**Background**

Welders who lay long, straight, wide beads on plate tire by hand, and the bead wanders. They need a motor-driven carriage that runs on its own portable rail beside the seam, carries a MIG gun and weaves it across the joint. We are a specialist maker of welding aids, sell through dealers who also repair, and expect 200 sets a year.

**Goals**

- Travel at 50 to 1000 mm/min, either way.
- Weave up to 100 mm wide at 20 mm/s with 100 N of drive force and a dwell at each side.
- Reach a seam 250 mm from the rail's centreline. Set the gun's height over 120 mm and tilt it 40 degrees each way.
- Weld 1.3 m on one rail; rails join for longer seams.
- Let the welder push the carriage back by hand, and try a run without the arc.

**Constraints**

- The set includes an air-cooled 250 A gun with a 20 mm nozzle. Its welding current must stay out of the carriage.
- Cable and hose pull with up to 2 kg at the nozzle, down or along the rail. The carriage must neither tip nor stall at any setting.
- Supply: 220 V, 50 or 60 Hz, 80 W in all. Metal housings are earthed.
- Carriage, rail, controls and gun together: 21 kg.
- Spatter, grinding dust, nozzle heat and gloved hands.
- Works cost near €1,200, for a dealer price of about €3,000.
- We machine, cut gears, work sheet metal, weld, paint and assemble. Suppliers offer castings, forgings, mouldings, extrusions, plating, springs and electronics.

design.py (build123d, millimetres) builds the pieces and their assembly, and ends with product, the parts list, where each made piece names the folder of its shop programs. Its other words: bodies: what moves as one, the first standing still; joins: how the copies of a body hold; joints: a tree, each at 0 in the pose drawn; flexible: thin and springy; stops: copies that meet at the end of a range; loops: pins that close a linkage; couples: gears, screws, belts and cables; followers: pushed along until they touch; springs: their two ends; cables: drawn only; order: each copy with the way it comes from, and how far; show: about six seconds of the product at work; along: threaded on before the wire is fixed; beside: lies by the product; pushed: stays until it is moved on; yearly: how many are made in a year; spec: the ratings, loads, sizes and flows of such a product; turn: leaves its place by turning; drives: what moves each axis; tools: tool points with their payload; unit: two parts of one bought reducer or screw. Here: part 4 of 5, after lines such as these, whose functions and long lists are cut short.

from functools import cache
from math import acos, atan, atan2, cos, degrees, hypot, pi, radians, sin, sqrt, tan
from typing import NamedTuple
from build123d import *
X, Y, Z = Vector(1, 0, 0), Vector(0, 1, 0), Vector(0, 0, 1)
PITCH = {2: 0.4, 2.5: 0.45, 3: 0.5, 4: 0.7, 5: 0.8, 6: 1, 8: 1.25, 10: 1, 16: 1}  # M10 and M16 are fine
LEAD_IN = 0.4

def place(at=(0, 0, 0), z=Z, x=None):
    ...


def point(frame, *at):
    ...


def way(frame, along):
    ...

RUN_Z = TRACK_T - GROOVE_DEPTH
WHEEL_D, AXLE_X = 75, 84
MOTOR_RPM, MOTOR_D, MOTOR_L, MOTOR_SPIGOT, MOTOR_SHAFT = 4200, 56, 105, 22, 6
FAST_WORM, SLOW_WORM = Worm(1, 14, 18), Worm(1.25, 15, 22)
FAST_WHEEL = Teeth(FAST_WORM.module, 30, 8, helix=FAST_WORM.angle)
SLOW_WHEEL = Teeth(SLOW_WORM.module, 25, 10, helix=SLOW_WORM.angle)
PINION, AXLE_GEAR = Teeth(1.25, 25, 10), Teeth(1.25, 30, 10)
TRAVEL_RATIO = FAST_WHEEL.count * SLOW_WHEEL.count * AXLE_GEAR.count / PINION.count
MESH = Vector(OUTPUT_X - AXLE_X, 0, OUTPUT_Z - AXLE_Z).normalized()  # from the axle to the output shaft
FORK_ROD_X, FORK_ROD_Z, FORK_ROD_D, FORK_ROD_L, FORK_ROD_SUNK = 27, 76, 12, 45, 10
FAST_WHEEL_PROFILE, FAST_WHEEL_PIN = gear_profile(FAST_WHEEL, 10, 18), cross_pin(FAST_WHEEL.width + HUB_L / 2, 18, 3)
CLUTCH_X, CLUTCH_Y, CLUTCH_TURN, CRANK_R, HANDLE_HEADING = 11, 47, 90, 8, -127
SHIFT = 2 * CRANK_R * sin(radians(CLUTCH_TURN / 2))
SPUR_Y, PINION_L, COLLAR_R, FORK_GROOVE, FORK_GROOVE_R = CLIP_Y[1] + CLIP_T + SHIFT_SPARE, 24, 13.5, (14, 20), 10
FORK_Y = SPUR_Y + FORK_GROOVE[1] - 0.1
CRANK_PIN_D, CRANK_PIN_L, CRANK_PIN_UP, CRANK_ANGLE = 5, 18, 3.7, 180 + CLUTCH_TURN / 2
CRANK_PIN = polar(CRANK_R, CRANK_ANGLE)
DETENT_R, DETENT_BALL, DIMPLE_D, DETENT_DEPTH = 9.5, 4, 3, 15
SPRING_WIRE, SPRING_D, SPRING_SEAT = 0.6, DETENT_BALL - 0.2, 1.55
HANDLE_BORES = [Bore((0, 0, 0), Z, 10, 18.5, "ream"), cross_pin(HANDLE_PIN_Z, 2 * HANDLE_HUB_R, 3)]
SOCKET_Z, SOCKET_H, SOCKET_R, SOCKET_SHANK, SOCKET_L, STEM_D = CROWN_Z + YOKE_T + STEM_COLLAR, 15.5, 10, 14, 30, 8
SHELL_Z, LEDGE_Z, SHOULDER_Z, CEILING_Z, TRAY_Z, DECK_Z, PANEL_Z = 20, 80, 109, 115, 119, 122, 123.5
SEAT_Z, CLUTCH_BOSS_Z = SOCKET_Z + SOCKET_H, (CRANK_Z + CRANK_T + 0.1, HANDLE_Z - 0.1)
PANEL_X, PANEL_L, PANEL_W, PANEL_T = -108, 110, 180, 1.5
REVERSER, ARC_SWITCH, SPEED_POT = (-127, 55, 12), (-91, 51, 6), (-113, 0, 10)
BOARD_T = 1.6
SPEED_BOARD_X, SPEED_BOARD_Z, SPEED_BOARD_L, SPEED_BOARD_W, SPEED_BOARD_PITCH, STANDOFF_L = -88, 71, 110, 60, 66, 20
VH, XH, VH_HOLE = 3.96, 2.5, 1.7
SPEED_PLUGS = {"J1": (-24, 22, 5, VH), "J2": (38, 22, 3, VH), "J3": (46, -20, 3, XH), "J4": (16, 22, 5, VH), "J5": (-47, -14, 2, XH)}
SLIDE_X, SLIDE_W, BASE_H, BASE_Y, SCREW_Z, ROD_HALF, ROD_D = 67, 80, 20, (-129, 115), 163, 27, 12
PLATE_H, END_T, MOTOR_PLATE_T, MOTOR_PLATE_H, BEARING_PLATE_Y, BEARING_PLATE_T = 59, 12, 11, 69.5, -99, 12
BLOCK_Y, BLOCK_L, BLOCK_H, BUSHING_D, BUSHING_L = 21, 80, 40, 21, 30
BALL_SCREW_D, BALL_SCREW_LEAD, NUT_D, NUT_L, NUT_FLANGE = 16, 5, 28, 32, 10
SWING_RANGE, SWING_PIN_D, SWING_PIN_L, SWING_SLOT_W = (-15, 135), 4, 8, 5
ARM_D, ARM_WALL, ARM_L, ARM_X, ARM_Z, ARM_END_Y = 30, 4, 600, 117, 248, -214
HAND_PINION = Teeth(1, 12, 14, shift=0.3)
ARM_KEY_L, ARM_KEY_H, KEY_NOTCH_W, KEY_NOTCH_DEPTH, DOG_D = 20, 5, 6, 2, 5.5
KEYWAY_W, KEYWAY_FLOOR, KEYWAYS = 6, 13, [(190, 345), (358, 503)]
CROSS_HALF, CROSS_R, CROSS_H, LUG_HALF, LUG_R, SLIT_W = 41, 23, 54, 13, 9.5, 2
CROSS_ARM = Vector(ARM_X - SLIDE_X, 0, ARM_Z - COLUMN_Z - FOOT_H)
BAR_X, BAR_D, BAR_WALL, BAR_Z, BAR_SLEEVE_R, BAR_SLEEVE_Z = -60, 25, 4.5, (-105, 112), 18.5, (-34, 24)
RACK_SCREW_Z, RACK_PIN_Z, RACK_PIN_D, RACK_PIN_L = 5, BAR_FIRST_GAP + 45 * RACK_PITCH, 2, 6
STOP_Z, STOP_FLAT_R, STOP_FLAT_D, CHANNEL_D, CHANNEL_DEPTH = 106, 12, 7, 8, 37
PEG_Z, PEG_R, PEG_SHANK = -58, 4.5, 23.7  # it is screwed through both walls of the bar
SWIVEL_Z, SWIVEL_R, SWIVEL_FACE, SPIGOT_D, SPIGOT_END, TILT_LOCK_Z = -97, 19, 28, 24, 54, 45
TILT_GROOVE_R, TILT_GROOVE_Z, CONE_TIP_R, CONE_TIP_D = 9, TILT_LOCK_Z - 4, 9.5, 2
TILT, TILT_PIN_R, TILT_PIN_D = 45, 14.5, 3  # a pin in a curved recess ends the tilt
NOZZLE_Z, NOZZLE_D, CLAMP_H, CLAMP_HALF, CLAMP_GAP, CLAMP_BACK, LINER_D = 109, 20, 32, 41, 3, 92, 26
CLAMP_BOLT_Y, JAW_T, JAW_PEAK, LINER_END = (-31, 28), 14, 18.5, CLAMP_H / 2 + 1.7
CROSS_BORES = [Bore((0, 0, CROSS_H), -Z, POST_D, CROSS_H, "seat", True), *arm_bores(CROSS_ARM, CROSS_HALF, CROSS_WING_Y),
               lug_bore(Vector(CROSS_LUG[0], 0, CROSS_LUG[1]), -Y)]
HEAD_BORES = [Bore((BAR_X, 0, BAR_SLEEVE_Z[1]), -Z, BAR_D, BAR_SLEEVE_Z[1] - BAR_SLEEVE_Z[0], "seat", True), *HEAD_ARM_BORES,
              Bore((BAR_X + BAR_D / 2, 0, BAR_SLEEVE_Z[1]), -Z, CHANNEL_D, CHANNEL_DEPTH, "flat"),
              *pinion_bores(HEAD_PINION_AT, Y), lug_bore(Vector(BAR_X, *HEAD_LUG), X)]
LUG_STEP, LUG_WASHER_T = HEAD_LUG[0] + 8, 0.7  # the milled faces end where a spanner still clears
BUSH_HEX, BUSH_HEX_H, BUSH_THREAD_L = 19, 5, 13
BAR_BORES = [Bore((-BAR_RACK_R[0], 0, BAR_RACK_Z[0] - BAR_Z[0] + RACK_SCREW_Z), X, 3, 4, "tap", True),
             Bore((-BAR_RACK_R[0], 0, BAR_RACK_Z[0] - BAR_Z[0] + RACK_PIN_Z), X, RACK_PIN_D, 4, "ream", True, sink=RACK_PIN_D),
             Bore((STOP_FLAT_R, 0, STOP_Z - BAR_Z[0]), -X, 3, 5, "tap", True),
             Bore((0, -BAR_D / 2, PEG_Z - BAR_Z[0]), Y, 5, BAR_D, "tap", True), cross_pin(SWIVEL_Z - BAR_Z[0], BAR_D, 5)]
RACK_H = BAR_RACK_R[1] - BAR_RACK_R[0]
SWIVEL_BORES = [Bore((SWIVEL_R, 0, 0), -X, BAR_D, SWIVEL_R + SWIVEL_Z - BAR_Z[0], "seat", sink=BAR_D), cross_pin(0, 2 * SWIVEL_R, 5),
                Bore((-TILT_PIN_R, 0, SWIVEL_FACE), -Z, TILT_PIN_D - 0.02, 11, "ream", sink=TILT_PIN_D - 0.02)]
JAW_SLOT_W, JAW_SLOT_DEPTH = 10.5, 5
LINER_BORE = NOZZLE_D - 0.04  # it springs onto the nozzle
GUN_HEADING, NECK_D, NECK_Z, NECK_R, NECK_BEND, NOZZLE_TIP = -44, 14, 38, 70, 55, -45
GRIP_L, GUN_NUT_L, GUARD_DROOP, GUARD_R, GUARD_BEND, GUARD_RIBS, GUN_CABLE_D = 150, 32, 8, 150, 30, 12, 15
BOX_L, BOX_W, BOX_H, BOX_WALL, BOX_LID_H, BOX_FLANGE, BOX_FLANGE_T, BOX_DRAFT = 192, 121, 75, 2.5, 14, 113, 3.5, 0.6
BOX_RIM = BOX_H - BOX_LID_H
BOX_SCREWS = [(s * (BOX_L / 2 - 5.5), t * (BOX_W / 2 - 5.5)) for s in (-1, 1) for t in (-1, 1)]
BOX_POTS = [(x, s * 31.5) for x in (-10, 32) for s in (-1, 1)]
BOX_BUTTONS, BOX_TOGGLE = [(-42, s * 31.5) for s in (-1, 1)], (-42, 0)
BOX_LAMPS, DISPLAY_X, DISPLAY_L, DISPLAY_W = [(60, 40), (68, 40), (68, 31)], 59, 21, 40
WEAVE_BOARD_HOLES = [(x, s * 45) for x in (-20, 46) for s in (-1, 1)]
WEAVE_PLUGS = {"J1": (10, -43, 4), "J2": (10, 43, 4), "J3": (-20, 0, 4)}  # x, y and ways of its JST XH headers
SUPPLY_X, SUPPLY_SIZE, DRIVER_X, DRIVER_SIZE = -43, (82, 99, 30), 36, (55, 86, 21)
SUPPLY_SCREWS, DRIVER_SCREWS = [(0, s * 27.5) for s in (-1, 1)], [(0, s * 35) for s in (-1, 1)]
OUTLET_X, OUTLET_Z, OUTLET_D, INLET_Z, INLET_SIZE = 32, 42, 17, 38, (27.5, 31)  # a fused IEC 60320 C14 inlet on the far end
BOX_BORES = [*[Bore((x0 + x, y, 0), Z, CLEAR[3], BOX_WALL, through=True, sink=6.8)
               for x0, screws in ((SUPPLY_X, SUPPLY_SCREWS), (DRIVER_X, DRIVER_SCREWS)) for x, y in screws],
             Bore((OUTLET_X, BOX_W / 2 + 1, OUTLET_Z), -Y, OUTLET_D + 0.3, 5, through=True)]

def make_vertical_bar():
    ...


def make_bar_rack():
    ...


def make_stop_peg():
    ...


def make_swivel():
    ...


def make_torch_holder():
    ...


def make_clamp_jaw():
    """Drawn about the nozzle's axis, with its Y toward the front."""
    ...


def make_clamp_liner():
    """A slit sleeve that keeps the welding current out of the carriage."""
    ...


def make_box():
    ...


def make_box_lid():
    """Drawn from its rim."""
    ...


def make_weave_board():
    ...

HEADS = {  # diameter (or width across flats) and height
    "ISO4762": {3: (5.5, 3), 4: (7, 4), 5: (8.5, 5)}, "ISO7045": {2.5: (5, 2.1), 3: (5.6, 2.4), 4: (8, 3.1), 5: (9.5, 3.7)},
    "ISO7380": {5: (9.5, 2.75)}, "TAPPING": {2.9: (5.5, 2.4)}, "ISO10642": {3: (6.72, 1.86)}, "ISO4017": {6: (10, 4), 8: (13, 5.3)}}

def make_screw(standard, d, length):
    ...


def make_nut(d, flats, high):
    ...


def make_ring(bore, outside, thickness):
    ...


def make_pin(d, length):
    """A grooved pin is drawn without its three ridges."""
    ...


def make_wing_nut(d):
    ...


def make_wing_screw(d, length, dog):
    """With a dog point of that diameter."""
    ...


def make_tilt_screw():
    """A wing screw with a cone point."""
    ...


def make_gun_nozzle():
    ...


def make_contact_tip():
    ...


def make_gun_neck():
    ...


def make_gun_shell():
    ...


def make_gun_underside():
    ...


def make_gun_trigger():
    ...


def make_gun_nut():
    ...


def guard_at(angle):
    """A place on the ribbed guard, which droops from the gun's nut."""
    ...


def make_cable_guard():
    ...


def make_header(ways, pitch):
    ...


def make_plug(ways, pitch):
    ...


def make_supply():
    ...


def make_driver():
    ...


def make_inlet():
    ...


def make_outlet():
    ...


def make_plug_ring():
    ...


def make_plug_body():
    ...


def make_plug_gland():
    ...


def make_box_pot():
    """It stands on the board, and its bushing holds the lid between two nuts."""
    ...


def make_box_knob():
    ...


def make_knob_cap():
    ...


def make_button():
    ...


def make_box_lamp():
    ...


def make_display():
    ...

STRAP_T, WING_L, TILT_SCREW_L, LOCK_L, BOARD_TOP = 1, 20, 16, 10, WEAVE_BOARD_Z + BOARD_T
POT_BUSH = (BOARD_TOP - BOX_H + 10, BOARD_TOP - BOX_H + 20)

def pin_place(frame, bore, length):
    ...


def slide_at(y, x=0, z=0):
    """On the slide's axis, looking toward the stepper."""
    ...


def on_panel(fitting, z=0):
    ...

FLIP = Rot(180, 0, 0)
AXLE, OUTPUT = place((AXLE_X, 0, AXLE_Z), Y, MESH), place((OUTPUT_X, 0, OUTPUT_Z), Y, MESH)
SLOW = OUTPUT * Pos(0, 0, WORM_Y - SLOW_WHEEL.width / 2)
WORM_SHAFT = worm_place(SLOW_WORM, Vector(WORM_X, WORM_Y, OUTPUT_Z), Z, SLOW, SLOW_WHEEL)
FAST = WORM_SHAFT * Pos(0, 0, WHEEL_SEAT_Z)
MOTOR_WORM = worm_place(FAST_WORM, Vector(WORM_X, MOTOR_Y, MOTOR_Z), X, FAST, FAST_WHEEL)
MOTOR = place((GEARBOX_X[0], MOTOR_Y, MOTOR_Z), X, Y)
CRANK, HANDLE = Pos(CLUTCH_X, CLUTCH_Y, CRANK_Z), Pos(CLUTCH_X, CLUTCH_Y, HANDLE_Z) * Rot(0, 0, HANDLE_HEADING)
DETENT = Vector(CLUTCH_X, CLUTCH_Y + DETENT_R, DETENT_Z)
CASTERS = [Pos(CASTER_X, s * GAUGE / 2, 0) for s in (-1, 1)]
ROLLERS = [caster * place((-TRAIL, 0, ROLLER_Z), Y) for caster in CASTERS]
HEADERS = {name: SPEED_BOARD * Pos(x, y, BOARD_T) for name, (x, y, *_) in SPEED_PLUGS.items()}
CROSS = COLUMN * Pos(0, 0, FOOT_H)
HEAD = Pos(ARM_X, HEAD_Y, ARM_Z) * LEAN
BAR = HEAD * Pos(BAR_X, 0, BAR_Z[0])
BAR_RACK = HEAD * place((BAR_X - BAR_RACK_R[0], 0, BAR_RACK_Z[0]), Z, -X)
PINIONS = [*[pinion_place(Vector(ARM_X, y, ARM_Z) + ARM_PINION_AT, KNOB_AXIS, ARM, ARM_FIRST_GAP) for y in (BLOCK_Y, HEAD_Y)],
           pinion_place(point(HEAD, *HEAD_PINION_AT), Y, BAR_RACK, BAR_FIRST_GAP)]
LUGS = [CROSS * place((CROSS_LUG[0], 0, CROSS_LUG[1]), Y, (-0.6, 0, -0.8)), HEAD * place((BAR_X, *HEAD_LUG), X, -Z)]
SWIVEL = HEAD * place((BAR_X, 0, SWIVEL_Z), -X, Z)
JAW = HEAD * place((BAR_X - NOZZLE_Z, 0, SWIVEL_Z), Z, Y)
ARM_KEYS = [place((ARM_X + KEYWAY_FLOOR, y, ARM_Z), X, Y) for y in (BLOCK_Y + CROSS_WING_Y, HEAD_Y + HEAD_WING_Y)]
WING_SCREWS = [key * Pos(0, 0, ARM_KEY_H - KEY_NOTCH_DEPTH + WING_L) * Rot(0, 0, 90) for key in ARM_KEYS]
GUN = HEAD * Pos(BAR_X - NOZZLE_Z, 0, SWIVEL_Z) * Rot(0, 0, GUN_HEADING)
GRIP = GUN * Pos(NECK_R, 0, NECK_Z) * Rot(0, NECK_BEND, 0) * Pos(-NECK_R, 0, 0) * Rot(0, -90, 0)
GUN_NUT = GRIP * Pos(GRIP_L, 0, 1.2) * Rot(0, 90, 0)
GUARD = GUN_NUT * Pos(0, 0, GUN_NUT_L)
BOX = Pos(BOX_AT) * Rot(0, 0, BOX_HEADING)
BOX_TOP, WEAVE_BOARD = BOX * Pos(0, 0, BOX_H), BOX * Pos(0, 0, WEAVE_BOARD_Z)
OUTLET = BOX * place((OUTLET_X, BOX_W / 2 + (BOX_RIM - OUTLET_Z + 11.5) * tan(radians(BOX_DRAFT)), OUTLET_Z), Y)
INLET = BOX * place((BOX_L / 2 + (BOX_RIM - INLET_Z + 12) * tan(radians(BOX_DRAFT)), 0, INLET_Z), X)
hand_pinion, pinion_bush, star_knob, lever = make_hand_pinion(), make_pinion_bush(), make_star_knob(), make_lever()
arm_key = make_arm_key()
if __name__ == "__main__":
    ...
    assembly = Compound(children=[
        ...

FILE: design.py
        pin_place(HANDLE, HANDLE_BORES[1], 18) * make_pin(3, 18),  # Cross pin-4
        pin_place(FAST, FAST_WHEEL_PIN, 18) * make_pin(3, 18),  # Cross pin-5
        *[at * Pos(0, 0, -LUG_HALF - LUG_WASHER_T) * FLIP * Rot(0, 0, 23) * make_screw("ISO4017", 6, 35) for at in LUGS],  # Clamp bolt
        *[at * Pos(0, 0, -LUG_HALF) * FLIP * make_ring(6.4, 11, LUG_WASHER_T) for at in LUGS],  # Clamp washer
        *[at * Pos(0, 0, LUG_HALF) * lever for at in LUGS],  # Lever
        *[at * arm_key for at in ARM_KEYS],  # Arm key
        *[at * make_wing_screw(8, WING_L, DOG_D) for at in WING_SCREWS],  # Wing screw
        BAR * make_vertical_bar(),  # Vertical bar-1
        BAR_RACK * make_bar_rack(),  # Bar rack-1
        BAR_RACK * place((RACK_H, 0, RACK_SCREW_Z), X) * make_screw("ISO10642", 3, 10),  # Rack screw-1
        BAR_RACK * place((-2.5, 0, RACK_PIN_Z), X) * make_pin(RACK_PIN_D, RACK_PIN_L),  # Rack pin-1
        HEAD * place((BAR_X + STOP_FLAT_R, 0, STOP_Z), X) * make_screw("ISO4762", 3, 5),  # Stop screw-1
        HEAD * place((BAR_X, 1 - BAR_D / 2, PEG_Z), -Y) * make_stop_peg(),  # Stop peg-1
        SWIVEL * make_swivel(),  # Swivel-1
        pin_place(SWIVEL, SWIVEL_BORES[1], 35) * make_pin(5, 35),  # Swivel pin-1
        SWIVEL * Pos(-TILT_PIN_R, 0, SWIVEL_FACE - 10.5) * make_pin(TILT_PIN_D, 14),  # Tilt pin-1
        SWIVEL * make_torch_holder(),  # Torch holder-1
        SWIVEL * place((CONE_TIP_R + TILT_SCREW_L, 0, TILT_LOCK_Z), X, Z) * make_tilt_screw(),  # Tilt screw-1
        JAW * make_clamp_jaw(),  # Clamp jaw-1
        JAW * make_clamp_liner(),  # Clamp liner-1

        JAW * place((CLAMP_BOLT_Y[0], JAW_T - JAW_SLOT_DEPTH, 0), Y) * make_screw("ISO4017", 6, 50),  # Jaw bolt-1
        SWIVEL * place((0, CLAMP_BOLT_Y[0], CLAMP_BACK), -Z, X) * make_wing_nut(6),  # Small wing nut-1
        SWIVEL * Pos(0, CLAMP_BOLT_Y[1], CLAMP_BACK) * FLIP * make_screw("ISO4017", 8, 70),  # Jaw screw-1
        JAW * place((CLAMP_BOLT_Y[1], JAW_T, 0), Y, (0.6, 0, 0.8)) * make_wing_nut(8),  # Wing nut-1
        # gun
        GUN * make_gun_nozzle(),  # Gun nozzle-1
        GUN * make_contact_tip(),  # Contact tip-1
        GUN * make_gun_neck(),  # Gun neck-1
        GRIP * make_gun_shell(),  # Gun shell-1
        GRIP * make_gun_underside(),  # Gun underside-1
        GRIP * make_gun_trigger(),  # Gun trigger-1
        GUN_NUT * make_gun_nut(),  # Gun nut-1
        GUARD * make_cable_guard(),  # Cable guard-1
        # control box
        BOX * make_box(),  # Box-1
        BOX * Pos(0, 0, BOX_RIM) * make_box_lid(),  # Box lid-1
        *[BOX_TOP * Pos(x, y, -BOX_WALL) * make_screw("TAPPING", 2.9, 25) for x, y in BOX_SCREWS],  # Box screw
        BOX * Pos(SUPPLY_X, 0, BOX_WALL) * make_supply(),  # Supply-1
        BOX * Pos(DRIVER_X, 0, BOX_WALL) * make_driver(),  # Stepper driver-1
        *[BOX * Pos(b.at) * FLIP * make_screw("ISO10642", 3, 6) for b in BOX_BORES if b.sink],  # Unit screw
        INLET * make_inlet(),  # Mains inlet-1
        OUTLET * make_outlet(),  # Motor outlet-1
        OUTLET * Pos(0, 0, -BOX_WALL - 0.35) * FLIP * make_nut(OUTLET_D, 21, 4),  # Outlet nut-1
        OUTLET * make_plug_ring(),  # Plug ring-1
        OUTLET * make_plug_body(),  # Plug body-1
        OUTLET * make_plug_gland(),  # Plug gland-1
        WEAVE_BOARD * make_weave_board(),  # Weave board-1
        *[WEAVE_BOARD * Pos(x, y) * FLIP * make_screw("TAPPING", 2.9, 9.5) for x, y in WEAVE_BOARD_HOLES],  # Boss screw
        *[WEAVE_BOARD * Pos(x, y, BOARD_T) * Rot(0, 0, 90 * (y == 0)) * make_header(4, XH) for x, y, _ in WEAVE_PLUGS.values()],  # Logic header
        *[WEAVE_BOARD * Pos(x, y, BOARD_T) * Rot(0, 0, 90 * (y == 0)) * make_plug(4, XH) for x, y, _ in WEAVE_PLUGS.values()],  # Logic plug
        *[BOX_TOP * Pos(at) * make_box_pot() for at in BOX_POTS],  # Box pot
        *[BOX_TOP * Pos(x, y, z) * make_nut(7, 11, 2.5) for z in (0, -BOX_WALL - 2.5) for x, y in BOX_POTS],  # Pot nut
        *[BOX_TOP * Pos(at) * make_box_knob() for at in BOX_POTS],  # Box knob
        *[BOX_TOP * Pos(at) * make_knob_cap() for at in BOX_POTS],  # Knob cap
        *[BOX_TOP * Pos(at) * make_button() for at in BOX_BUTTONS],  # Jog button
        *[BOX_TOP * Pos(at) * make_box_lamp() for at in BOX_LAMPS],  # Box lamp
        BOX_TOP * Pos(DISPLAY_X, 0) * make_display(),  # Display-1
    ])


# ================================================================ product
def copies(piece, count):
    return [f"{piece}-{k + 1}" for k in range(count)]


def made(name, material, finish, **more):
    return {name: {"folder": name.lower().replace(" ", "_"), "material": material, "finish": finish, **more}}


def bought(what, finish, grams, *threads, material="steel"):
    return {"bought": what, "finish": finish, "material": material, "grams": grams, **({"threads": list(threads)} if threads else {})}


def thread(male, d, z0, z1, pitch=None, x=0, y=0):
    return {"male": male, "d": d, "pitch": pitch or PITCH[d], "from": [x, y, z0], "to": [x, y, z1]}


def tapped(bores, d):
    return [{"male": False, "d": d, "pitch": PITCH[d], "from": list(b.at), "to": list(Vector(b.at) + b.way * b.depth)}
            for b in bores if b.kind == "tap" and b.d == d]


def put(names, come=None, travel=40, **more):
    return {"put": [names] if isinstance(names, str) else list(names), **({"from": list(come), "travel": travel} if come is not None else {}), **more}


def group(name, steps, come=None, travel=40, **more):
    return [{"group": name, "steps": steps}, put("@" + name, come, travel, **more)]


def joint(name, kind, on, frame, axis=Z, span=None, moves=None, **more):
    return {"name": name, "type": kind, "on": on, "moves": moves or name, "at": list(frame.position),
            "axis": list(way(frame, axis)), **({"range": list(span)} if span else {}), **more}


def cable(d, finish, *stops):
    """Through (body, point) or (body, point, direction); where no direction is given, it takes the mean of the directions from the point before and to the next."""
    at = [Vector(s[1]) for s in stops]
    ways = [Vector(s[2]) if len(s) > 2
            else (at[min(k + 1, len(at) - 1)] - at[k]).normalized() + (at[k] - at[max(k - 1, 0)]).normalized() if 0 < k < len(at) - 1
            else at[min(k + 1, len(at) - 1)] - at[max(k - 1, 0)] for k, s in enumerate(stops)]
    return {"d": d, "finish": finish, "through": [[s[0], list(p), list(w.normalized())] for s, p, w in zip(stops, at, ways)]}


def wire(d, finish, body, frame, *stops):
    """A lead inside one body, through (x, y, z) or (x, y, z, direction) of a frame."""
    return cable(d, finish, *[(body, point(frame, *s[:3]), *([way(frame, s[3])] if len(s) > 3 else [])) for s in stops])


def twin(d, finish, body, frame, apart, *stops):
    """Both cores of a lead, side by side along apart."""
    return [wire(d, finish, body, frame * Pos(apart * (s * (d / 2 + 0.05))), *stops) for s in (-1, 1)]


BLUE, BRIGHT, BLACK, ZINC, YELLOW_ZINC, PLASTIC = "#1468dc paint", "aluminium", "#1c1c1e paint", "zinc steel", "brass", "black plastic"
CASTING, BAR_STOCK, SHAFT, FREE_CUTTING, MILD = "aluminium A356", "aluminium 6061-T6", "steel C45", "free-cutting steel 11SMnPb30", "mild steel S235"
TRAVEL_MOTOR = "DC motor 110 V 30 W 4200 r/min, permanent magnet, two brush caps"
STEPPER_MOTOR = "stepper motor NEMA 23, 1.2 N m, 2.8 A, 24 V, 1.8 degrees"
BALL_SCREW_SET = "ball screw 16 x 5, ends machined, with flanged nut trimmed to 40 x 38"
MIG_GUN = "MIG gun 250 A, air cooled, with its cable"
SPEED_POTENTIOMETER = "potentiometer 10 k 2 W, 24 mm, insulated for 250 V"
ENCLOSURE = "flanged enclosure 192 x 121 x 75, ABS V0, drilled to drawing"
MOTOR_PLUG = "cable plug SP17, 4 poles, 10 A, keyed"
GUN_PARTS = ["Gun nozzle-1", "Contact tip-1", "Gun neck-1", "Gun shell-1", "Gun underside-1", "Gun trigger-1", "Gun nut-1", "Cable guard-1"]
UP, FRONT = way(HEAD, Z), way(HEAD, -X)
RACK_RATIO = HAND_PINION.pitch_r * pi / 180  # mm a degree
CROSS_KEY, HEAD_KEY = (key.position.Y - ARM_END_Y for key in ARM_KEYS)  # where the keys stand along the arm
ARM_RANGE = (CROSS_KEY - KEYWAYS[0][1] + ARM_KEY_L / 2, CROSS_KEY - KEYWAYS[0][0] - ARM_KEY_L / 2)
HEAD_RANGE = (KEYWAYS[1][0] + ARM_KEY_L / 2 - HEAD_KEY, KEYWAYS[1][1] - ARM_KEY_L / 2 - HEAD_KEY)
WEAVE_RANGE = (BEARING_PLATE_Y + BEARING_PLATE_T - BLOCK_Y + BLOCK_L / 2, BASE_Y[1] - BLOCK_Y - BLOCK_L / 2 - NUT_FLANGE - HEADS["ISO4762"][5][1])
# The carriage has no end stops. Its casters leave one rail at -545, and swivel only once they are out of the grooves
OFF_RAIL = -600
BAR_DOWN = STOP_Z - HEADS["ISO4762"][3][0] / 2 - BAR_SLEEVE_Z[1] + CHANNEL_DEPTH
BAR_UP = BAR_SLEEVE_Z[0] - PEG_Z - PEG_R
GUN_DOWN = NECK_Z + sqrt((NECK_R - NECK_D / 2) ** 2 - (NECK_R - LINER_BORE / 2) ** 2) - LINER_END + LEAD_IN  # until its neck meets the liner
AT_WORK = {"height": -100, "gun.slide": -15}  # the nozzle then stands 14 above the plate, and the bar can go 16 lower
SAFE = {"gun.turn": -90}
WORLD, COIL_AT, COIL_R = Location(), (2, -188), 33
J1, J2, J3, J4, J5 = (point(HEADERS[name], 0, -0.5, 3 + 2.8 * pitch) for name, (*_, pitch) in SPEED_PLUGS.items())
SUPPLY_POLE = [(REVERSER[0] - 6, REVERSER[1] + y, PANEL_Z - 24) for y in (-10, 0, 10)]  # the toggle's tags; the middle one is the common
CATHODE, ANODE, GATE = -1, 0, 1  # the thyristor's legs along Y, as it hangs under the deck
REVERSING_X = REVERSER[0] + 3  # between the toggle's two reversing poles
ARC_TAGS = [(ARC_SWITCH[0], ARC_SWITCH[1] + s * 4.7, PANEL_Z - 14) for s in (-1, 1)]
DRIVER_POLE, RUN_POLE = ([(BOX_TOGGLE[0] + s * 3, y, BOX_H - BOX_WALL - 24) for y in (-10, 0, 10)] for s in (-1, 1))
JOG_TAGS = [[(x + s * 2.5, y, BOX_H - 20) for s in (-1, 1)] for x, y in BOX_BUTTONS]  # right and left button: ground, signal
SPEED_CONNECTORS = {part: [f"Power {part}-1", *copies(f"Wide {part}", 2), f"Knob {part}-1", f"Trigger {part}-1"] for part in ("header", "plug")}
LOGIC_Z = BOARD_TOP + 3 + 2.8 * XH
SWITCH_WAYS = [(WEAVE_PLUGS["J3"][0] + 0.5, (k - 1.5) * XH, LOGIC_Z) for k in range(4)]  # jog right, jog left, run, ground


def hand_pinion_steps(k, knob):
    axis = way(PINIONS[k], Z)
    return group(f"pinion {k + 1}", [put(f"Hand pinion-{k + 1}"),
                                     *[put(f"{piece}-{k + 1}", axis, 50) for piece in ("Pinion shim", "Pinion bush", "Wave washer")],
                                     put(knob, axis, 25), put(f"Cross pin-{k + 1}", way(PINIONS[k], Y), 25)], axis, 40)


def caster_steps(k):
    n = lambda piece: f"{piece}-{k}"
    return [put(n("Caster socket"), -Z, 55),
            *group(f"caster {k}", [put(n("Caster yoke")), put(n("Caster stem"), Z, 15), put(n("Caster nut"), -Z, 30),
                                   put(n("Caster roller"), -X, 40), put(n("Roller pin"), -Y, 30), put(n("Roller clip"), -X, 15)], -Z, 70),
            put(n("Caster lock"), -X, 20)]


GEARBOX_STEPS = [
    put("Gearbox-1"), put("Output bush-1", -Y, 15), put("Output bush-2", Y, 15), put("Fork rod-1", Y, 15),
    *group("worm shaft", [put("Worm shaft-1"), put("Fast worm wheel-1", Z, 35), put("Cross pin-5", way(FAST, Y), 25),
                          put(["Small bearing inner-1", "Small bearing outer-1"], -Z, 10)], Z, 75),
    # The slow wheel goes down beside the fast one, and then slides along its teeth into the worm.
    put("Slow worm wheel-1", path=[[0, 20.5, 0], [0, 0, 65]], lead=SLOW_WHEEL.lead, at=list(SLOW.position)),
    put("Output shaft-1", Y, 90), put("Wheel pin-1", way(SLOW, Y), 70), put(["Shaft clip-1", "Shaft clip-2"], -MESH, 25),
    *group("motor", [put(["Travel motor-1", "Travel motor shaft-1"]), put("Motor worm-1", X, 15), put("Worm pin-1", way(MOTOR_WORM, X), 35)],
           -X, 45, lead=FAST_WORM.lead, at=list(MOTOR.position)),
    put(copies("Motor bolt", 2), -X, 120), put(["Lid dowel-1", "Diamond pin-1"], Z, 15), put("Gasket-1", Z, 15),
    *group("lid", [put("Gearbox lid-1"), put(["Small bearing inner-2", "Small bearing outer-2"], -Z, 10)], Z, 20), put(copies("Lid screw", 4), Z, 25),
    put("Feather key-1", MESH, 15), *group("clutch", [put("Sliding pinion-1"), put("Clutch fork-1", Z, 30)], Y, 45), put("Shaft clip-3", -MESH, 25)]
PANEL_STEPS = [
    put("Panel-1"), put("Toggle-1", -Z, 30), put("Toggle boot-1", Z, 25), put("Arc switch-1", -Z, 25), put("Switch nut-1", Z, 20),
    put(["Speed pot-1", "Speed pot shaft-1"], -Z, 25), put("Fine nut-1", Z, 20), put("Speed knob-1", Z, 20),
    put(["Trigger cap-1", "Mains cap-1"], Z, 15),
    put(["Fuse holder-1", "Trigger socket-1", "Mains socket-1"], Z, 40), put("Earth ring-1", -Z, 25),
    put(["Panel nut-1", "Panel nut-2", "Socket nut-1"], -Z, 35)]
BED_STEPS = [
    put("Slide base-1"),
    *group("fixed bearing", [put("Bearing plate-1"), put(["Screw bearing inner-1", "Screw bearing outer-1"], -Y, 15),
                             put(["Screw bearing inner-2", "Screw bearing outer-2"], -Y, 15),
                             put("Retainer-1", -Y, 10), put(copies("Retainer screw", 4), -Y, 15)], Z, 20),
    put(copies("Spacer", 2), -Y, 20), put("Motor plate-1", -Y, 15), put(copies("Motor plate screw", 4), -Y, 25), put(copies("Foot screw", 2), -Z, 35)]
RUNNER_STEPS = [
    put("Slide block-1"), put(["Linear bushing-1", "Linear bushing-2"], Y, 35), put(["Linear bushing-3", "Linear bushing-4"], -Y, 35),
    put(["Ball screw-1", "Ball nut-1"], Y, 190), put(copies("Nut screw", 4), Y, 25), put(copies("Guide rod", 2), Y, 215),
    put(["Small bearing inner-3", "Small bearing outer-3"], Y, 10), put("End plate-1", Y, 15), put(copies("Rod screw", 2), Y, 25)]
BAR_STEPS = [put("Vertical bar-1"), put("Bar rack-1", FRONT, 10), put("Rack screw-1", FRONT, 15), put("Rack pin-1", FRONT, 15),
             put("Stop peg-1", -Y, 30), put("Swivel-1", -UP, 35), put("Swivel pin-1", -Y, 40), put("Tilt pin-1", FRONT, 45)]
CARRIAGE_STEPS = [
    put("Shell-1"), put("Detent spring-1", -Z, 100), put("Detent ball-1", -Z, 90),
    *group("crank", [put("Clutch crank-1"), put("Crank pin-1", -Z, 15)], -Z, 125), put("Clutch handle-1", Z, 25),
    put("Cross pin-4", way(HANDLE, Y), 25),
    put("Earth lug-1", -Z, 95), put("Toothed washer-1", -Z, 95), put("Earth screw-1", -Z, 100),
    put("Thyristor-1", -Z, 95), put("Thyristor screw-1", -Z, 100),
    *group("speed board", [put("Speed board-1"),
                           put([*SPEED_CONNECTORS["header"], *SPEED_CONNECTORS["plug"]], Y, 15),
                           put(copies("Standoff", 2), -Y, 15), put(copies("Board screw", 2), Y, 15)], path=[[0, 8, 0], [0, 0, -90]]),
    put(copies("Side screw", 2), -Y, 15), *group("gearbox", GEARBOX_STEPS, -Z, 95), put(copies("Hanger screw", 4), Z, 25),
    put("Axle gear-1", path=[list(MESH * -5), [0, 0, -50]]), put("Axle-1", Y, 220), put("Gear pin-1", way(AXLE, -Y), 50),
    *[step for k, side in ((1, -Y), (2, Y))
      for step in (put([f"Axle bearing inner-{k}", f"Axle bearing outer-{k}"], side, 40),
                   put(f"Wheel key-{k}", path=[list(MESH * 4), list(side * 30)]),
                                                         put(f"Drive wheel-{k}", side, 35),
                                                         put(f"Wheel washer-{k}", side, 15), put(f"Wheel nut-{k}", side, 15))],
    put("Bottom cover-1", -Z, 25), put(copies("Cover washer", 6), -Z, 20), put(copies("Cover screw", 6), -Z, 20), *caster_steps(1), *caster_steps(2),
    *group("panel", PANEL_STEPS, Z, 45), put(copies("Panel screw", 4), Z, 15), put("Rating plate-1", Z, 10), put(copies("Plate screw", 4), Z, 15),
    *group("bed", BED_STEPS, Z, 30), put(copies("Base screw", 4), Z, 35),
    *group("runner", RUNNER_STEPS, path=[[0, 40, 0], [0, 0, 70]]), put(copies("End plate screw", 4), Y, 25),
    put(copies("Tie screw", 2), -Y, 65), put("Bearing shim-1", -Y, 50), put("Bearing nut-1", -Y, 50),
    *group("stepper", [put(["Stepper-1", "Stepper shaft-1"]), put("Coupling-1", Y, 20)], -Y, 45), put(copies("Stepper screw", 4), -Y, 70),
    *group("column", [put("Column-1"), put("Swing pin-1", Y, 15)], Z, 10), put(copies("Column washer", 4), Z, 10), put(copies("Column screw", 4), Z, 25),
    *group("cross sleeve", [put("Cross sleeve-1"), put("Lever-1", Y, 15), put("Clamp washer-1", -Y, 15), put("Clamp bolt-1", -Y, 40)], Z, 75),
    put("Rack arm-1", Y, 290), put("Arm key-1", path=[[0, 85, 0], [15, 0, 0]]), put("Wing screw-1", X, 20), *hand_pinion_steps(0, "Star knob-1"),
    *group("head", [put("Head bracket-1"), put("Lever-2", -Y, 25), put("Clamp washer-2", FRONT, 15), put("Clamp bolt-2", FRONT, 40),
                    *group("bar", BAR_STEPS, -UP, 140), put("Stop screw-1", -FRONT, 15),
                    *hand_pinion_steps(2, "Handwheel-1"), put("Torch holder-1", FRONT, 35),
                    put("Tilt screw-1", UP, 20), put("Jaw screw-1", -FRONT, 75)], Y, 135),
    put("Arm key-2", path=[[0, -30, 0], [15, 0, 0]]), put("Wing screw-2", X, 20), *hand_pinion_steps(1, "Star knob-2"),
    *group("gun", [put(GUN_PARTS), put("Clamp liner-1", -UP, 65)], FRONT, 30), put("Clamp jaw-1", FRONT, 60), put("Jaw bolt-1", FRONT, 60),
    put("Small wing nut-1", path=[list(FRONT * -26), [0, -30, 0]]), put("Wing nut-1", FRONT, 45)]
BOX_STEPS = [
    put("Box-1"), put(["Supply-1", "Stepper driver-1"], Z, 75), put(copies("Unit screw", 4), -Z, 15), put("Mains inlet-1", way(INLET, Z), 25),
    put("Motor outlet-1", way(OUTLET, Z), 20), put("Outlet nut-1", path=[list(way(OUTLET, -Z) * 14), [0, 0, 45]]),
    *group("box lid", [put("Box lid-1"), put("Run toggle-1", -Z, 30), put("Toggle boot-2", Z, 25),
                       put(copies("Jog button", 2), Z, 25), put(["Panel nut-3", "Panel nut-4"], -Z, 25),
                       *group("weave board", [put("Weave board-1"), put([*copies("Box pot", 4), *copies("Box lamp", 3), "Display-1"], Z, 15),
                                              put([*copies("Logic header", 3), *copies("Logic plug", 3)], Z, 15),
                                              put(copies("Pot nut", 8)[4:], Z, 20)], -Z, 35),
                       put(copies("Boss screw", 4), -Z, 15), put(copies("Pot nut", 4), Z, 15),
                       put([*copies("Box knob", 4), *copies("Knob cap", 4)], Z, 15)], Z, 30),
    put(copies("Box screw", 4), Z, 20), put(["Plug ring-1", "Plug body-1", "Plug gland-1"], way(OUTLET, Z), 12)]

product = {
    "name": "Track welding carriage with linear oscillator",
    "yearly": 200,
    "pieces": {
        **made("Track", BAR_STOCK, BLACK), **made("Shell", CASTING, BLUE), **made("Bottom cover", MILD, BLUE),
        **made("Panel", "aluminium 5052-H32", BRIGHT), **made("Rating plate", "brass C260", "brass"),
        **made("Gearbox", CASTING, BRIGHT), **made("Gearbox lid", BAR_STOCK, BRIGHT), **made("Gasket", "rubber NBR", "black rubber"),
        **made("Motor worm", SHAFT, "steel"), **made("Worm shaft", SHAFT, "steel"), **made("Fast worm wheel", "phosphor bronze", "bronze"),
        **made("Slow worm wheel", "phosphor bronze", "bronze"),
        **made("Output shaft", SHAFT, "steel"), **made("Sliding pinion", SHAFT, "steel"), **made("Axle gear", SHAFT, "steel"),
        **made("Axle", SHAFT, "steel"), **made("Drive wheel", SHAFT, ZINC),
        **made("Clutch fork", "brass C360", "brass"), **made("Clutch crank", FREE_CUTTING, "steel"), **made("Clutch handle", BAR_STOCK, BRIGHT),
        **made("Detent spring", "stainless steel 304", "stainless steel"),
        **made("Caster socket", FREE_CUTTING, ZINC), **made("Caster stem", FREE_CUTTING, ZINC), **made("Caster yoke", "steel DC01", ZINC),
        **made("Caster roller", FREE_CUTTING, ZINC), **made("Roller pin", FREE_CUTTING, ZINC),
        **made("Speed board", "FR4", "green plastic"), **made("Weave board", "FR4", "green plastic"),
        **made("Slide base", "aluminium 6063-T6", BRIGHT), **made("End plate", BAR_STOCK, BLACK),
        **made("Bearing plate", BAR_STOCK, BLACK), **made("Motor plate", BAR_STOCK, BLACK),
        **made("Slide block", BAR_STOCK, BLACK), **made("Guide rod", "hardened shaft steel", "chrome"),
        **made("Spacer", BAR_STOCK, BRIGHT), **made("Retainer", "steel DC01", "blackened steel"),
        **made("Column", BAR_STOCK, BRIGHT), **made("Cross sleeve", CASTING, BRIGHT, threads=tapped(CROSS_BORES, 16)),
        **made("Head bracket", CASTING, BRIGHT, threads=tapped(HEAD_BORES, 16)),
        **made("Rack arm", MILD, "chrome"), **made("Vertical bar", MILD, "chrome", threads=tapped(BAR_BORES, 5)),
        **made("Bar rack", "brass C360", "brass"),
        **made("Hand pinion", SHAFT, "steel"), **made("Pinion bush", "brass C360", "nickel", threads=[thread(True, 16, -2, -BUSH_THREAD_L)]),
        **made("Star knob", CASTING, BRIGHT), **made("Handwheel", BAR_STOCK, BRIGHT), **made("Lever", CASTING, BRIGHT),
        **made("Stop peg", FREE_CUTTING, ZINC, threads=[thread(True, 5, 0, -PEG_SHANK)]),
        **made("Swivel", BAR_STOCK, BRIGHT), **made("Torch holder", CASTING, BRIGHT), **made("Clamp jaw", BAR_STOCK, BRIGHT),
        **made("Clamp liner", "silicone glass laminate", "#a0a09c plastic"), **made("Arm key", "phosphor bronze", "bronze"),
        "Box": bought(f"base of a {ENCLOSURE}", PLASTIC, 180, material="ABS V0"),
        "Box lid": bought(f"lid of a {ENCLOSURE}", PLASTIC, 78, material="ABS V0"),
        **{name: {"bought": standard} for name, standard in {
            "Cover screw": "ISO7045 M4x12", "Lid screw": "ISO4762 M4x14", "Lid dowel": "ISO2338 4x22",
            "Hanger screw": "ISO4762 M5x18", "Foot screw": "ISO4762 M5x25",
            "Small bearing inner": "BEARING 698", "Small bearing outer": "BEARING 698",
            "Axle bearing inner": "BEARING 6002", "Axle bearing outer": "BEARING 6002",
            "Screw bearing inner": "BEARING 6800", "Screw bearing outer": "BEARING 6800",
            "Shaft clip": "DIN6799 10", "Roller clip": "DIN6799 4", "Fork rod": "ISO2338 12x45",
            "Detent ball": "BALL 4", "Caster nut": "ISO7040 M6",
            "Fine nut": "ISO4035 M10x1", "Earth screw": "ISO7045 M4x8", "Thyristor screw": "ISO7045 M3x8",
            "Board screw": "ISO7045 M3x8", "Side screw": "ISO7045 M3x10", "Base screw": "ISO7380 M5x25",
            "Motor plate screw": "ISO4762 M5x16", "End plate screw": "ISO4762 M5x16",
            "Rod screw": "ISO4762 M5x14", "Tie screw": "ISO4762 M5x55", "Nut screw": "ISO4762 M5x20",
            "Retainer screw": "ISO7045 M3x8", "Stepper screw": "ISO4762 M4x14",
            "Column washer": "ISO7089 M5", "Clamp bolt": "ISO4017 M6x35",
            "Rack screw": "ISO10642 M3x10", "Stop screw": "ISO4762 M3x5", "Jaw bolt": "ISO4017 M6x50",
            "Small wing nut": "DIN315 M6", "Wing nut": "DIN315 M8", "Jaw screw": "ISO4017 M8x70",
            "Box screw": "TAPPING 2.9x25", "Boss screw": "TAPPING 2.9x9.5", "Unit screw": "ISO10642 M3x6"}.items()},
        **{name: {"bought": standard, "finish": YELLOW_ZINC} for name, standard in {
            "Panel screw": "ISO7045 M4x8", "Plate screw": "ISO7045 M2.5x5", "Column screw": "ISO7045 M5x16", "Wheel nut": "ISO7040 M8"}.items()},
        **{name: bought(f"{kind} {d} x {length}", "steel", round(d * d * length / 162, 1)) for kind, pins in (
            ("grooved pin ISO 8740", (("Worm pin", 2, 14), ("Cross pin", 3, 18), ("Wheel pin", 4, 20), ("Gear pin", 4, 24), ("Swivel pin", 5, 35),
                                      ("Swing pin", SWING_PIN_D, SWING_PIN_L), ("Rack pin", RACK_PIN_D, RACK_PIN_L))),
            ("hardened dowel pin ISO 8734", (("Crank pin", CRANK_PIN_D, CRANK_PIN_L), ("Tilt pin", TILT_PIN_D, 14)))) for name, d, length in pins},
        "Diamond pin": bought("hardened diamond locating pin with collar 5.5 x 1, shank 4 p6 x 6.5, head 3.98 x 14.5", "steel", 1.7),
        "Travel motor": bought(TRAVEL_MOTOR, BLACK, 1035), "Travel motor shaft": bought(TRAVEL_MOTOR, "steel", 8),
        "Motor bolt": bought("motor through bolt M4 x 115", ZINC, 12, thread(True, 4, 10 - MOTOR_L, -MOTOR_L - 10)),
        "Output bush": bought("flanged sintered bronze bush 12 x 16 x 12", "bronze", 9, material="bronze"),
        "Feather key": bought("parallel key DIN 6885 A 4 x 4 x 28", "steel", 3),
        "Wheel key": bought("parallel key DIN 6885 A 4 x 4 x 12", "steel", 1.5),
        "Wheel washer": bought("heavy washer DIN 7349 M8", ZINC, 9), "Bearing shim": bought("spacer ring 10 x 12.8 x 2", "steel", 1),
        "Pinion shim": bought("shim washer 10 x 14 x 0.5", "steel", 0.3), "Clamp washer": bought("toothed lock washer DIN 6798 A M6", ZINC, 0.4),
        "Wave washer": {**bought("wave spring washer 10.5 x 18 x 0.4, three waves, 1 high", "steel", 0.5, material="spring steel"), "flexible": True},
        "Bearing nut": bought("self-locking bearing nut M10 x 1, 5 high", "steel", 6, thread(False, 10, 0, 5)),
        "Caster lock": bought("wing screw DIN 316 M4 x 10, dog point", ZINC, 4, thread(True, 4, 0, 2 - LOCK_L)),
        "Wing screw": bought("wing screw DIN 316 M8 x 20, dog point", ZINC, 27, thread(True, 8, 0, 4 - WING_L)),
        "Tilt screw": bought("wing screw DIN 316 M8 x 16, cone point", ZINC, 25, thread(True, 8, 0, 3 - TILT_SCREW_L)),
        "Toggle": bought("toggle switch, three poles, on-off-on, 250 V 6 A", PLASTIC, 28, thread(True, 12, 0, 6.5, 0.75), material="PA6"),
        "Run toggle": bought("toggle switch, two poles, on-off-on, 24 V 6 A", PLASTIC, 20, thread(True, 12, 0, 6.5, 0.75), material="PA6"),
        "Toggle boot": bought("sealing boot with nut, M12 x 0.75", "black rubber", 4, thread(False, 12, 0, 5.5, 0.75), material="rubber"),
        "Arc switch": bought("miniature toggle switch, one pole, on-off, 250 V 3 A", "chrome", 5, thread(True, 6, 0, 6, 0.75), material="PA6"),
        "Switch nut": bought("panel nut M6 x 0.75", "nickel", 0.6, thread(False, 6, 0, 2, 0.75)),
        "Speed pot": bought(SPEED_POTENTIOMETER, ZINC, 18, thread(True, 10, -PANEL_T, 5.5)),
        "Speed pot shaft": bought(SPEED_POTENTIOMETER, "steel", 5),
        "Speed knob": bought("fluted push-on knob 28 mm for a 6 mm flatted shaft", "chrome", 12, material="aluminium"),
        "Fuse holder": bought("panel fuse holder 5 x 20 with fuse 250 V 2 A", PLASTIC, 8, thread(True, 12, 0, -12, 1), material="PA6"),
        "Trigger socket": bought("round socket GX12, 2 poles, 5 A, keyed", "chrome", 9, thread(True, 12, 0, -12, 1)),
        "Mains socket": bought("round mains inlet, 3 poles, 250 V 10 A, keyed", "chrome", 40, thread(True, 24, 0, -12, 1)),
        "Panel nut": bought("panel nut M12 x 1", "nickel", 2, thread(False, 12, 0, 3, 1)),
        "Socket nut": bought("panel nut M24 x 1", "nickel", 8, thread(False, 24, 0, 4, 1)),
        "Mains cap": bought("dust cap with strap, 28 mm", "black rubber", 5, material="rubber"),
        "Trigger cap": bought("dust cap with strap, 15 mm", "black rubber", 2, material="rubber"),
        "Earth lug": bought("ring terminal M4, 1.5 mm2", "brass", 1, material="brass"),
        "Earth ring": bought("toothed earthing ring M24 with tag", "brass", 3, material="brass"),
        "Toothed washer": bought("toothed lock washer DIN 6798 A M4", ZINC, 0.2),
        "Cover washer": bought("toothed lock washer DIN 6798 A M4", ZINC, 0.2),
        "Thyristor": bought("thyristor 600 V 8 A, sensitive gate, insulated TO-220F", PLASTIC, 2, material="PA6"),
        "Standoff": bought("hexagon standoff M3 x 20, tapped through", "brass", 3, thread(False, 3, 0, STANDOFF_L), material="brass"),
        **{f"{name} {part}": bought(what, "white plastic", 1, material="PA6") for part in ("header", "plug") for name, what in (
            ("Power", "JST VH connector, 3 ways, 250 V 10 A, keyed"), ("Wide", "JST VH connector, 5 ways, 250 V 10 A, keyed"),
            ("Knob", "JST XH connector, 3 ways, 250 V 3 A, keyed"), ("Trigger", "JST XH connector, 2 ways, 250 V 3 A, keyed"),
            ("Logic", "JST XH connector, 4 ways, 3 A, keyed"))},
        "Linear bushing": bought("linear ball bushing LM12UU", "steel", 42),
        "Ball screw": bought(BALL_SCREW_SET, "chrome", 330, thread(True, 10, 216, 221.5)), "Ball nut": bought(BALL_SCREW_SET, "steel", 190),
        "Coupling": bought("clamp beam coupling 8 x 8, 25 x 28", BRIGHT, 30, material="aluminium"),
        "Stepper": bought(STEPPER_MOTOR, BLACK, 671), "Stepper shaft": bought(STEPPER_MOTOR, "steel", 30),
        "Gun nozzle": bought(MIG_GUN, "chrome", 60, material="copper"), "Contact tip": bought(MIG_GUN, "copper", 25, material="copper"),
        "Gun neck": bought(MIG_GUN, "chrome", 130, material="brass"),
        "Gun shell": bought(MIG_GUN, "#1e74ff plastic", 190, material="PA6"), "Gun underside": bought(MIG_GUN, "#303234 plastic", 90, material="PA6"),
        "Gun trigger": bought(MIG_GUN, "#f03838 plastic", 8, material="PA6"),
        "Gun nut": bought(MIG_GUN, "#303234 plastic", 35, material="PA6"), "Cable guard": bought(MIG_GUN, PLASTIC, 60, material="PA6"),
        "Supply": bought("enclosed power supply 220 V AC to 24 V 2.2 A 50 W, fused", BRIGHT, 230,
                         *[thread(False, 3, 0, 5, x=x, y=y) for x, y in SUPPLY_SCREWS], material="aluminium"),
        "Stepper driver": bought("microstep driver 24 V, 3.2 A peak, step and direction inputs", BLACK, 120,
                                 *[thread(False, 3, 0, 5, x=x, y=y) for x, y in DRIVER_SCREWS], material="aluminium"),
        "Mains inlet": bought("IEC 60320 C14 snap-in inlet with fuse, 250 V 2 A", PLASTIC, 12, material="PA6"),
        "Motor outlet": bought("panel socket SP17, 4 poles, 10 A, keyed", PLASTIC, 8, thread(True, OUTLET_D, 0, -12, 1),
                               thread(True, OUTLET_D, 3.5, 11, 1), material="PA6"),
        "Outlet nut": bought("panel nut M17 x 1", PLASTIC, 2, thread(False, OUTLET_D, 0, 4, 1), material="PA6"),
        "Plug ring": bought(MOTOR_PLUG, "#1e74ff plastic", 4, thread(False, OUTLET_D, 3.5, 11, 1), material="PA6"),
        "Plug body": bought(MOTOR_PLUG, PLASTIC, 10, material="PA6"),
        "Plug gland": bought(MOTOR_PLUG, "#1e74ff plastic", 3, material="PA6"),
        "Box pot": bought("potentiometer 10 k, 9 mm, upright, bushing M7 x 10", ZINC, 5, thread(True, 7, *POT_BUSH, 0.75)),
        "Pot nut": bought("panel nut M7 x 0.75", "nickel", 1, thread(False, 7, 0, 2.5, 0.75)),
        "Box knob": bought("push-on knob 10 mm with cap", PLASTIC, 1, material="ABS"),
        "Knob cap": bought("push-on knob 10 mm with cap", "#1e74ff plastic", 0.3, material="ABS"),
        "Jog button": bought("push button 12 mm, 24 V 1 A", PLASTIC, 6, thread(True, 12, 0, -12, 1), material="PA6"),
        "Box lamp": bought("LED 5 mm red on a spacer, 2 V 10 mA", "#e05050 plastic", 0.5, material="PC"),
        "Display": bought("LED display, three digits 0.5 inch, common cathode, 12 pins, 5 V 60 mA, on sockets", "#b4b8c0 plastic", 8, material="PC"),
    },
    # Levers, wing screws, wing nuts, toggles, buttons and the box's knobs are worked by hand, but listed with what carries them
    "bodies": {
        "ground": ["Track-1"],
        "carriage": [
            "Shell-1", "Bottom cover-1", *copies("Cover washer", 6), *copies("Cover screw", 6), "Panel-1", *copies("Panel screw", 4), "Rating plate-1",
            *copies("Plate screw", 4), "Gearbox-1", "Gasket-1", "Gearbox lid-1",
            *copies("Lid screw", 4), "Lid dowel-1", "Diamond pin-1", *copies("Hanger screw", 4), "Travel motor-1",
            *copies("Motor bolt", 2), *copies("Small bearing outer", 3), *copies("Output bush", 2),
            "Fork rod-1", "Detent spring-1", *copies("Axle bearing outer", 2), *copies("Caster socket", 2),
            *copies("Caster lock", 2), "Toggle-1", "Toggle boot-1", "Arc switch-1", "Switch nut-1",
            "Speed pot-1", "Fine nut-1", "Fuse holder-1", "Trigger cap-1", "Trigger socket-1", *copies("Panel nut", 2), "Mains cap-1",
            "Mains socket-1", "Earth ring-1", "Socket nut-1", "Earth lug-1", "Toothed washer-1", "Earth screw-1", "Thyristor-1", "Thyristor screw-1",
            "Speed board-1", *copies("Standoff", 2), *copies("Board screw", 2), *copies("Side screw", 2),
            *SPEED_CONNECTORS["header"], *SPEED_CONNECTORS["plug"],
            "Slide base-1", *copies("Base screw", 4), "End plate-1", "Bearing plate-1", *copies("Foot screw", 2), "Motor plate-1",
            *copies("Motor plate screw", 4), *copies("End plate screw", 4), *copies("Guide rod", 2),
            *copies("Rod screw", 2), *copies("Spacer", 2), *copies("Tie screw", 2), *copies("Screw bearing outer", 2),
            "Retainer-1", *copies("Retainer screw", 4), "Stepper-1", *copies("Stepper screw", 4)],
        "axle": ["Axle-1", "Axle gear-1", "Gear pin-1",
                 *[f"{n}-{k}" for n in ("Axle bearing inner", "Wheel key", "Drive wheel", "Wheel washer", "Wheel nut") for k in (1, 2)]],
        "output shaft": ["Output shaft-1", "Slow worm wheel-1", "Wheel pin-1", *copies("Shaft clip", 3), "Feather key-1"],
        "pinion shift": ["Sliding pinion-1"],
        "worm shaft": ["Worm shaft-1", "Fast worm wheel-1", "Cross pin-5", *copies("Small bearing inner", 2)],
        "motor rotor": ["Travel motor shaft-1", "Motor worm-1", "Worm pin-1"],
        "clutch": ["Clutch crank-1", "Crank pin-1", "Clutch handle-1", "Cross pin-4"], "fork": ["Clutch fork-1"], "detent": ["Detent ball-1"],
        "speed knob": ["Speed pot shaft-1", "Speed knob-1"],
        **{f"caster {k}": [f"{n}-{k}" for n in ("Caster stem", "Caster yoke", "Caster nut", "Roller pin", "Roller clip")] for k in (1, 2)},
        **{f"roller {k}": [f"Caster roller-{k}"] for k in (1, 2)},
        "ball screw": ["Ball screw-1", "Small bearing inner-3", *copies("Screw bearing inner", 2),
                       "Bearing shim-1", "Bearing nut-1", "Coupling-1", "Stepper shaft-1"],
        "weave": ["Slide block-1", *copies("Linear bushing", 4), "Ball nut-1", *copies("Nut screw", 4),
                  "Column-1", "Swing pin-1", *copies("Column washer", 4), *copies("Column screw", 4)],
        "swing": ["Cross sleeve-1", "Clamp bolt-1", "Clamp washer-1", "Lever-1", "Pinion bush-1", "Arm key-1", "Wing screw-1"],
        "arm": ["Rack arm-1"], "arm knob": ["Hand pinion-1", "Pinion shim-1", "Wave washer-1", "Star knob-1", "Cross pin-1"],
        "head": ["Head bracket-1", "Clamp bolt-2", "Clamp washer-2", "Lever-2", "Pinion bush-2", "Pinion bush-3", "Arm key-2", "Wing screw-2"],
        "head knob": ["Hand pinion-2", "Pinion shim-2", "Wave washer-2", "Star knob-2", "Cross pin-2"],

        "height": ["Vertical bar-1", "Bar rack-1", "Rack screw-1", "Rack pin-1", "Stop screw-1", "Stop peg-1", "Swivel-1", "Swivel pin-1", "Tilt pin-1"],
        "height knob": ["Hand pinion-3", "Pinion shim-3", "Wave washer-3", "Handwheel-1", "Cross pin-3"],
        "tilt": ["Torch holder-1", "Tilt screw-1", "Clamp jaw-1", "Clamp liner-1", "Jaw bolt-1", "Small wing nut-1", "Jaw screw-1", "Wing nut-1"],
        "gun": GUN_PARTS,
    },
    # Bought pins, bushes, bearings and knobs are drawn at their nominal size, without the oversize that makes the press
    # The screws of the motor, gearbox, slide, column and bar, and the pinions' bushes, are set with threadlocker, which is not listed
    "joins": [
        *[[a, b, "press"] for a, b in (
            ("Output bush-1", "Gearbox-1"), ("Output bush-2", "Gearbox-1"), ("Fork rod-1", "Gearbox-1"),
            ("Lid dowel-1", "Gearbox-1"), ("Diamond pin-1", "Gearbox-1"),
            ("Small bearing outer-2", "Gearbox lid-1"),
            ("Small bearing inner-1", "Worm shaft-1"), ("Small bearing inner-3", "Ball screw-1"),
            ("Worm pin-1", "Motor worm-1"), ("Worm pin-1", "Travel motor shaft-1"),
            ("Cross pin-5", "Fast worm wheel-1"), ("Cross pin-5", "Worm shaft-1"),
            ("Wheel pin-1", "Slow worm wheel-1"), ("Wheel pin-1", "Output shaft-1"), ("Gear pin-1", "Axle gear-1"),
            ("Gear pin-1", "Axle-1"), ("Feather key-1", "Output shaft-1"),
            ("Crank pin-1", "Clutch crank-1"), ("Cross pin-4", "Clutch handle-1"), ("Cross pin-4", "Clutch crank-1"),
            ("Cross pin-1", "Star knob-1"), ("Cross pin-2", "Star knob-2"), ("Cross pin-3", "Handwheel-1"),
            ("Swivel pin-1", "Swivel-1"), ("Swivel pin-1", "Vertical bar-1"), ("Tilt pin-1", "Swivel-1"),
            ("Swing pin-1", "Column-1"), ("Rack pin-1", "Bar rack-1"), ("Rack pin-1", "Vertical bar-1"))],
        *[[f"{a}-{k}", b, "press"] for k in (1, 2)
          for a, b in (("Axle bearing outer", "Shell-1"), ("Axle bearing inner", "Axle-1"), ("Caster socket", "Shell-1"),
                       ("Screw bearing outer", "Bearing plate-1"), ("Screw bearing inner", "Ball screw-1"))],
        *[[f"Cross pin-{k}", f"Hand pinion-{k}", "press"] for k in (1, 2, 3)],
        *[[f"{a}-{k}", b, "press"] for k in (1, 2, 3, 4) for a, b in (("Linear bushing", "Slide block-1"), ("Box knob", f"Box pot-{k}"))],
        *[[clip, "Output shaft-1", "snap"] for clip in copies("Shaft clip", 3)],
        *[[f"Roller clip-{k}", f"Roller pin-{k}", "snap"] for k in (1, 2)], ["Mains inlet-1", "Box-1", "snap"],
        ["Coupling-1", "Ball screw-1", "clamp"], ["Coupling-1", "Stepper shaft-1", "clamp"], ["Speed knob-1", "Speed pot shaft-1", "press"],
        *[[part, "Speed board-1", "solder"] for part in SPEED_CONNECTORS["header"]],
        *[[part, "Weave board-1", "solder"] for part in (*copies("Logic header", 3), *copies("Box pot", 4), *copies("Box lamp", 3), "Display-1")],
    ],
    "joints": [
        joint("travel", "slide", "ground", Pos(0, 0, RUN_Z), X, (OFF_RAIL, 900), "carriage", lifts_off=True),
        joint("axle", "hinge", "carriage", AXLE), joint("output shaft", "hinge", "carriage", OUTPUT),
        joint("worm shaft", "hinge", "carriage", WORM_SHAFT), joint("motor rotor", "hinge", "carriage", MOTOR_WORM),
        joint("clutch", "hinge", "carriage", CRANK, -Z, (0, CLUTCH_TURN), holds_by=["Detent ball-1", "Clutch crank-1"]),
        joint("fork", "slide", "carriage", Pos(FORK_ROD_X, FORK_Y, FORK_ROD_Z), Y, (0, SHIFT)),
        joint("pinion shift", "slide", "output shaft", OUTPUT * Pos(0, 0, SPUR_Y), Z, (0, SHIFT)),
        joint("detent", "slide", "carriage", Pos(DETENT), Z, (0, 1)),
        joint("speed knob", "hinge", "carriage", on_panel(SPEED_POT), Z, (-150, 150)),
        *[joint(f"caster {k + 1}", "hinge", "carriage", at * Pos(0, 0, SOCKET_Z), after={"travel": OFF_RAIL}) for k, at in enumerate(CASTERS)],
        *[joint(f"roller {k + 1}", "hinge", f"caster {k + 1}", at) for k, at in enumerate(ROLLERS)],
        joint("weave", "slide", "carriage", slide_at(BLOCK_Y), -Z, WEAVE_RANGE), joint("ball screw", "hinge", "carriage", slide_at(BEARING_PLATE_Y)),
        joint("swing", "hinge", "weave", CROSS, Z, SWING_RANGE, holds_by=["Cross sleeve-1", "Column-1"], after={"height": BAR_UP}),
        joint("arm", "slide", "swing", CROSS * Pos(CROSS_ARM), Y, ARM_RANGE, holds_by=["Arm key-1", "Rack arm-1"]),
        joint("head", "slide", "arm", HEAD, Y, HEAD_RANGE, holds_by=["Arm key-2", "Rack arm-1"]),
        joint("height", "slide", "head", HEAD * Pos(BAR_X, 0, 0), Z, (-BAR_DOWN, BAR_UP), holds_by=["Head bracket-1", "Vertical bar-1"], after=SAFE),
        *[joint(f"{name} knob", "hinge", on, at) for name, on, at in zip(("arm", "head", "height"), ("swing", "head", "head"), PINIONS)],
        joint("tilt", "hinge", "height", SWIVEL * Pos(0, 0, TILT_LOCK_Z), Z, (-TILT, TILT), holds_by=["Tilt screw-1", "Swivel-1"], after=SAFE),
        # The gun slides, turns and comes out once the wing nuts have let the jaw off its liner.
        joint("gun", "turn-slide", "tilt", GUN, range={"slide": [-GUN_DOWN, 60], "turn": [-260, 25]}, comes_out=True,
              holds_by=["Clamp liner-1", "Gun nozzle-1"]),
    ],
    "stops": [
        {"joint": "weave", "at": WEAVE_RANGE[0], "between": ["Slide block-1", "Bearing plate-1"]},
        {"joint": "weave", "at": WEAVE_RANGE[1], "between": ["Nut screw-1", "End plate-1"]},
        *[{"joint": "swing", "at": end, "between": ["Swing pin-1", "Cross sleeve-1"]} for end in SWING_RANGE],
        *[{"joint": "arm", "at": end, "between": ["Arm key-1", "Rack arm-1"]} for end in ARM_RANGE],
        *[{"joint": "head", "at": end, "between": ["Arm key-2", "Rack arm-1"]} for end in HEAD_RANGE],
        {"joint": "height", "at": BAR_UP, "between": ["Stop peg-1", "Head bracket-1"]},
        {"joint": "height", "at": -BAR_DOWN, "between": ["Stop screw-1", "Head bracket-1"]},
        *[{"joint": "tilt", "at": s * TILT, "between": ["Tilt pin-1", "Torch holder-1"]} for s in (-1, 1)],
        {"joint": "gun.slide", "at": -GUN_DOWN, "between": ["Gun neck-1", "Clamp liner-1"]},
        *[{"joint": "clutch", "at": end, "between": ["Crank pin-1", "Shell-1"]} for end in (0, CLUTCH_TURN)],
    ],
    "loops": [{"between": ["fork", "clutch"], "type": "slot", "at": list(point(CRANK, *CRANK_PIN, -6)), "axis": list(Z), "along": list(X)}],
    "couples": [
        {"follows": "axle", "drive": "travel", "friction": True, "ratio": 360 / (pi * WHEEL_D), "between": ["Drive wheel-1", "Track-1"]},
        # This pair is in mesh only while the clutch is in; with the clutch out the axle runs free
        {"follows": "output shaft", "drive": "axle", "ratio": -AXLE_GEAR.count / PINION.count, "between": ["Sliding pinion-1", "Axle gear-1"]},
        {"follows": "worm shaft", "drive": "output shaft", "ratio": -SLOW_WHEEL.count, "between": ["Worm shaft-1", "Slow worm wheel-1"]},
        {"follows": "motor rotor", "drive": "worm shaft", "ratio": FAST_WHEEL.count, "between": ["Motor worm-1", "Fast worm wheel-1"]},
        {"follows": "ball screw", "drive": "weave", "ratio": 360 / BALL_SCREW_LEAD, "between": ["Ball screw-1", "Ball nut-1"], "unit": True},
        {"follows": "arm knob", "drive": "arm", "ratio": 1 / RACK_RATIO, "between": ["Hand pinion-1", "Rack arm-1"]},
        {"follows": "head knob", "drive": "head", "ratio": -1 / RACK_RATIO, "between": ["Hand pinion-2", "Rack arm-1"]},
        {"follows": "height knob", "drive": "height", "ratio": -1 / RACK_RATIO, "between": ["Hand pinion-3", "Bar rack-1"]},
    ],
    "followers": [{"joint": "pinion shift", "between": ["Sliding pinion-1", "Clutch fork-1"], "pushed": True},
                  {"joint": "detent", "between": ["Detent ball-1", "Clutch crank-1"], "toward": -1}],
    "springs": [{"copy": "Detent spring-1", "from": ["carriage", [DETENT.X, DETENT.Y, CLUTCH_BOSS_Z[0] + DETENT_DEPTH]],
                 "to": ["detent", list(DETENT + Z * SPRING_SEAT)]}],
    # Weave: the driver is set to 1 A a phase, which gives 0.35 N m, or 400 N on the 5 mm lead, and spares the screw's bearings at the stops.
    "drives": [
        {"joint": "travel", "by": ["Travel motor-1", "Travel motor shaft-1"], "rated": 40, "peak": 60,
         "speed": round(MOTOR_RPM / TRAVEL_RATIO * pi * WHEEL_D / 60, 1), "brake": False},
        {"joint": "weave", "by": ["Stepper-1", "Stepper shaft-1"], "rated": 100, "peak": 400, "speed": 25, "brake": False}],
    "tools": [{"on": "Gun nozzle-1", "at": list(point(GUN, 0, 0, NOZZLE_TIP)), "payload_kg": 2}],
    # Carriage, 220 V AC 0.5 A: mains socket, fuse, the toggle's third pole (closed both ways), J1 of the speed board. The earth pin goes to a stud
    #   in the shell and to a ring under the panel. With the toggle in its middle, board, motor and arc relay are dead.
    #   Armature, 0 to 110 V DC 0.4 A: thyristor on the shell (J4 of the speed board: live to the anode, gate, motor from the cathode), J2,
    #   the commons of the toggle's two reversing poles, whose outer tags are linked crosswise, motor. Speed knob: J3.
    #   Arc: third pole, arc switch, J1, relay coil. The relay's contact, 8 mm from all that is live, closes the trigger socket through J5.
    #   So a dry run leaves the arc off, and a blown fuse or a pulled plug puts it out.
    # Box, 220 V AC 0.3 A: fused inlet, supply. 24 V 2.2 A: supply to J1 of the weave board, which makes 5 V 0.1 A, and through the run toggle
    #   (weave, off, jog) to the stepper driver. Its other pole and each jog button close one input of J3 to ground, which is linked on
    #   from that pole's common. Step, direction and enable: J2.
    #   Stepper, 1 A a phase: driver, outlet, plug, and a coiled lead that reaches both ends of the rail.
    # Each of the two toggles cuts its drive's power; the stop button sits in the shared mains lead, which isn't drawn. A lead between two units is drawn as one cable, whatever its cores
    # The gun's cable brings welding current, wire and gas from the welder; the liner insulates it from the carriage.
    "cables": [
        cable(GUN_CABLE_D, "black rubber", ("gun", point(GUARD * guard_at(GUARD_BEND), 0, 0, 0), way(GUARD * guard_at(GUARD_BEND), Z)),
              ("gun", (178, 55, 336)), ("swing", (185, -18, 250)),
              ("carriage", (162, -112, 143)), ("carriage", (163, -219, 80)), ("ground", (249, -340, 18)), ("ground", (330, -460, GUN_CABLE_D / 2))),
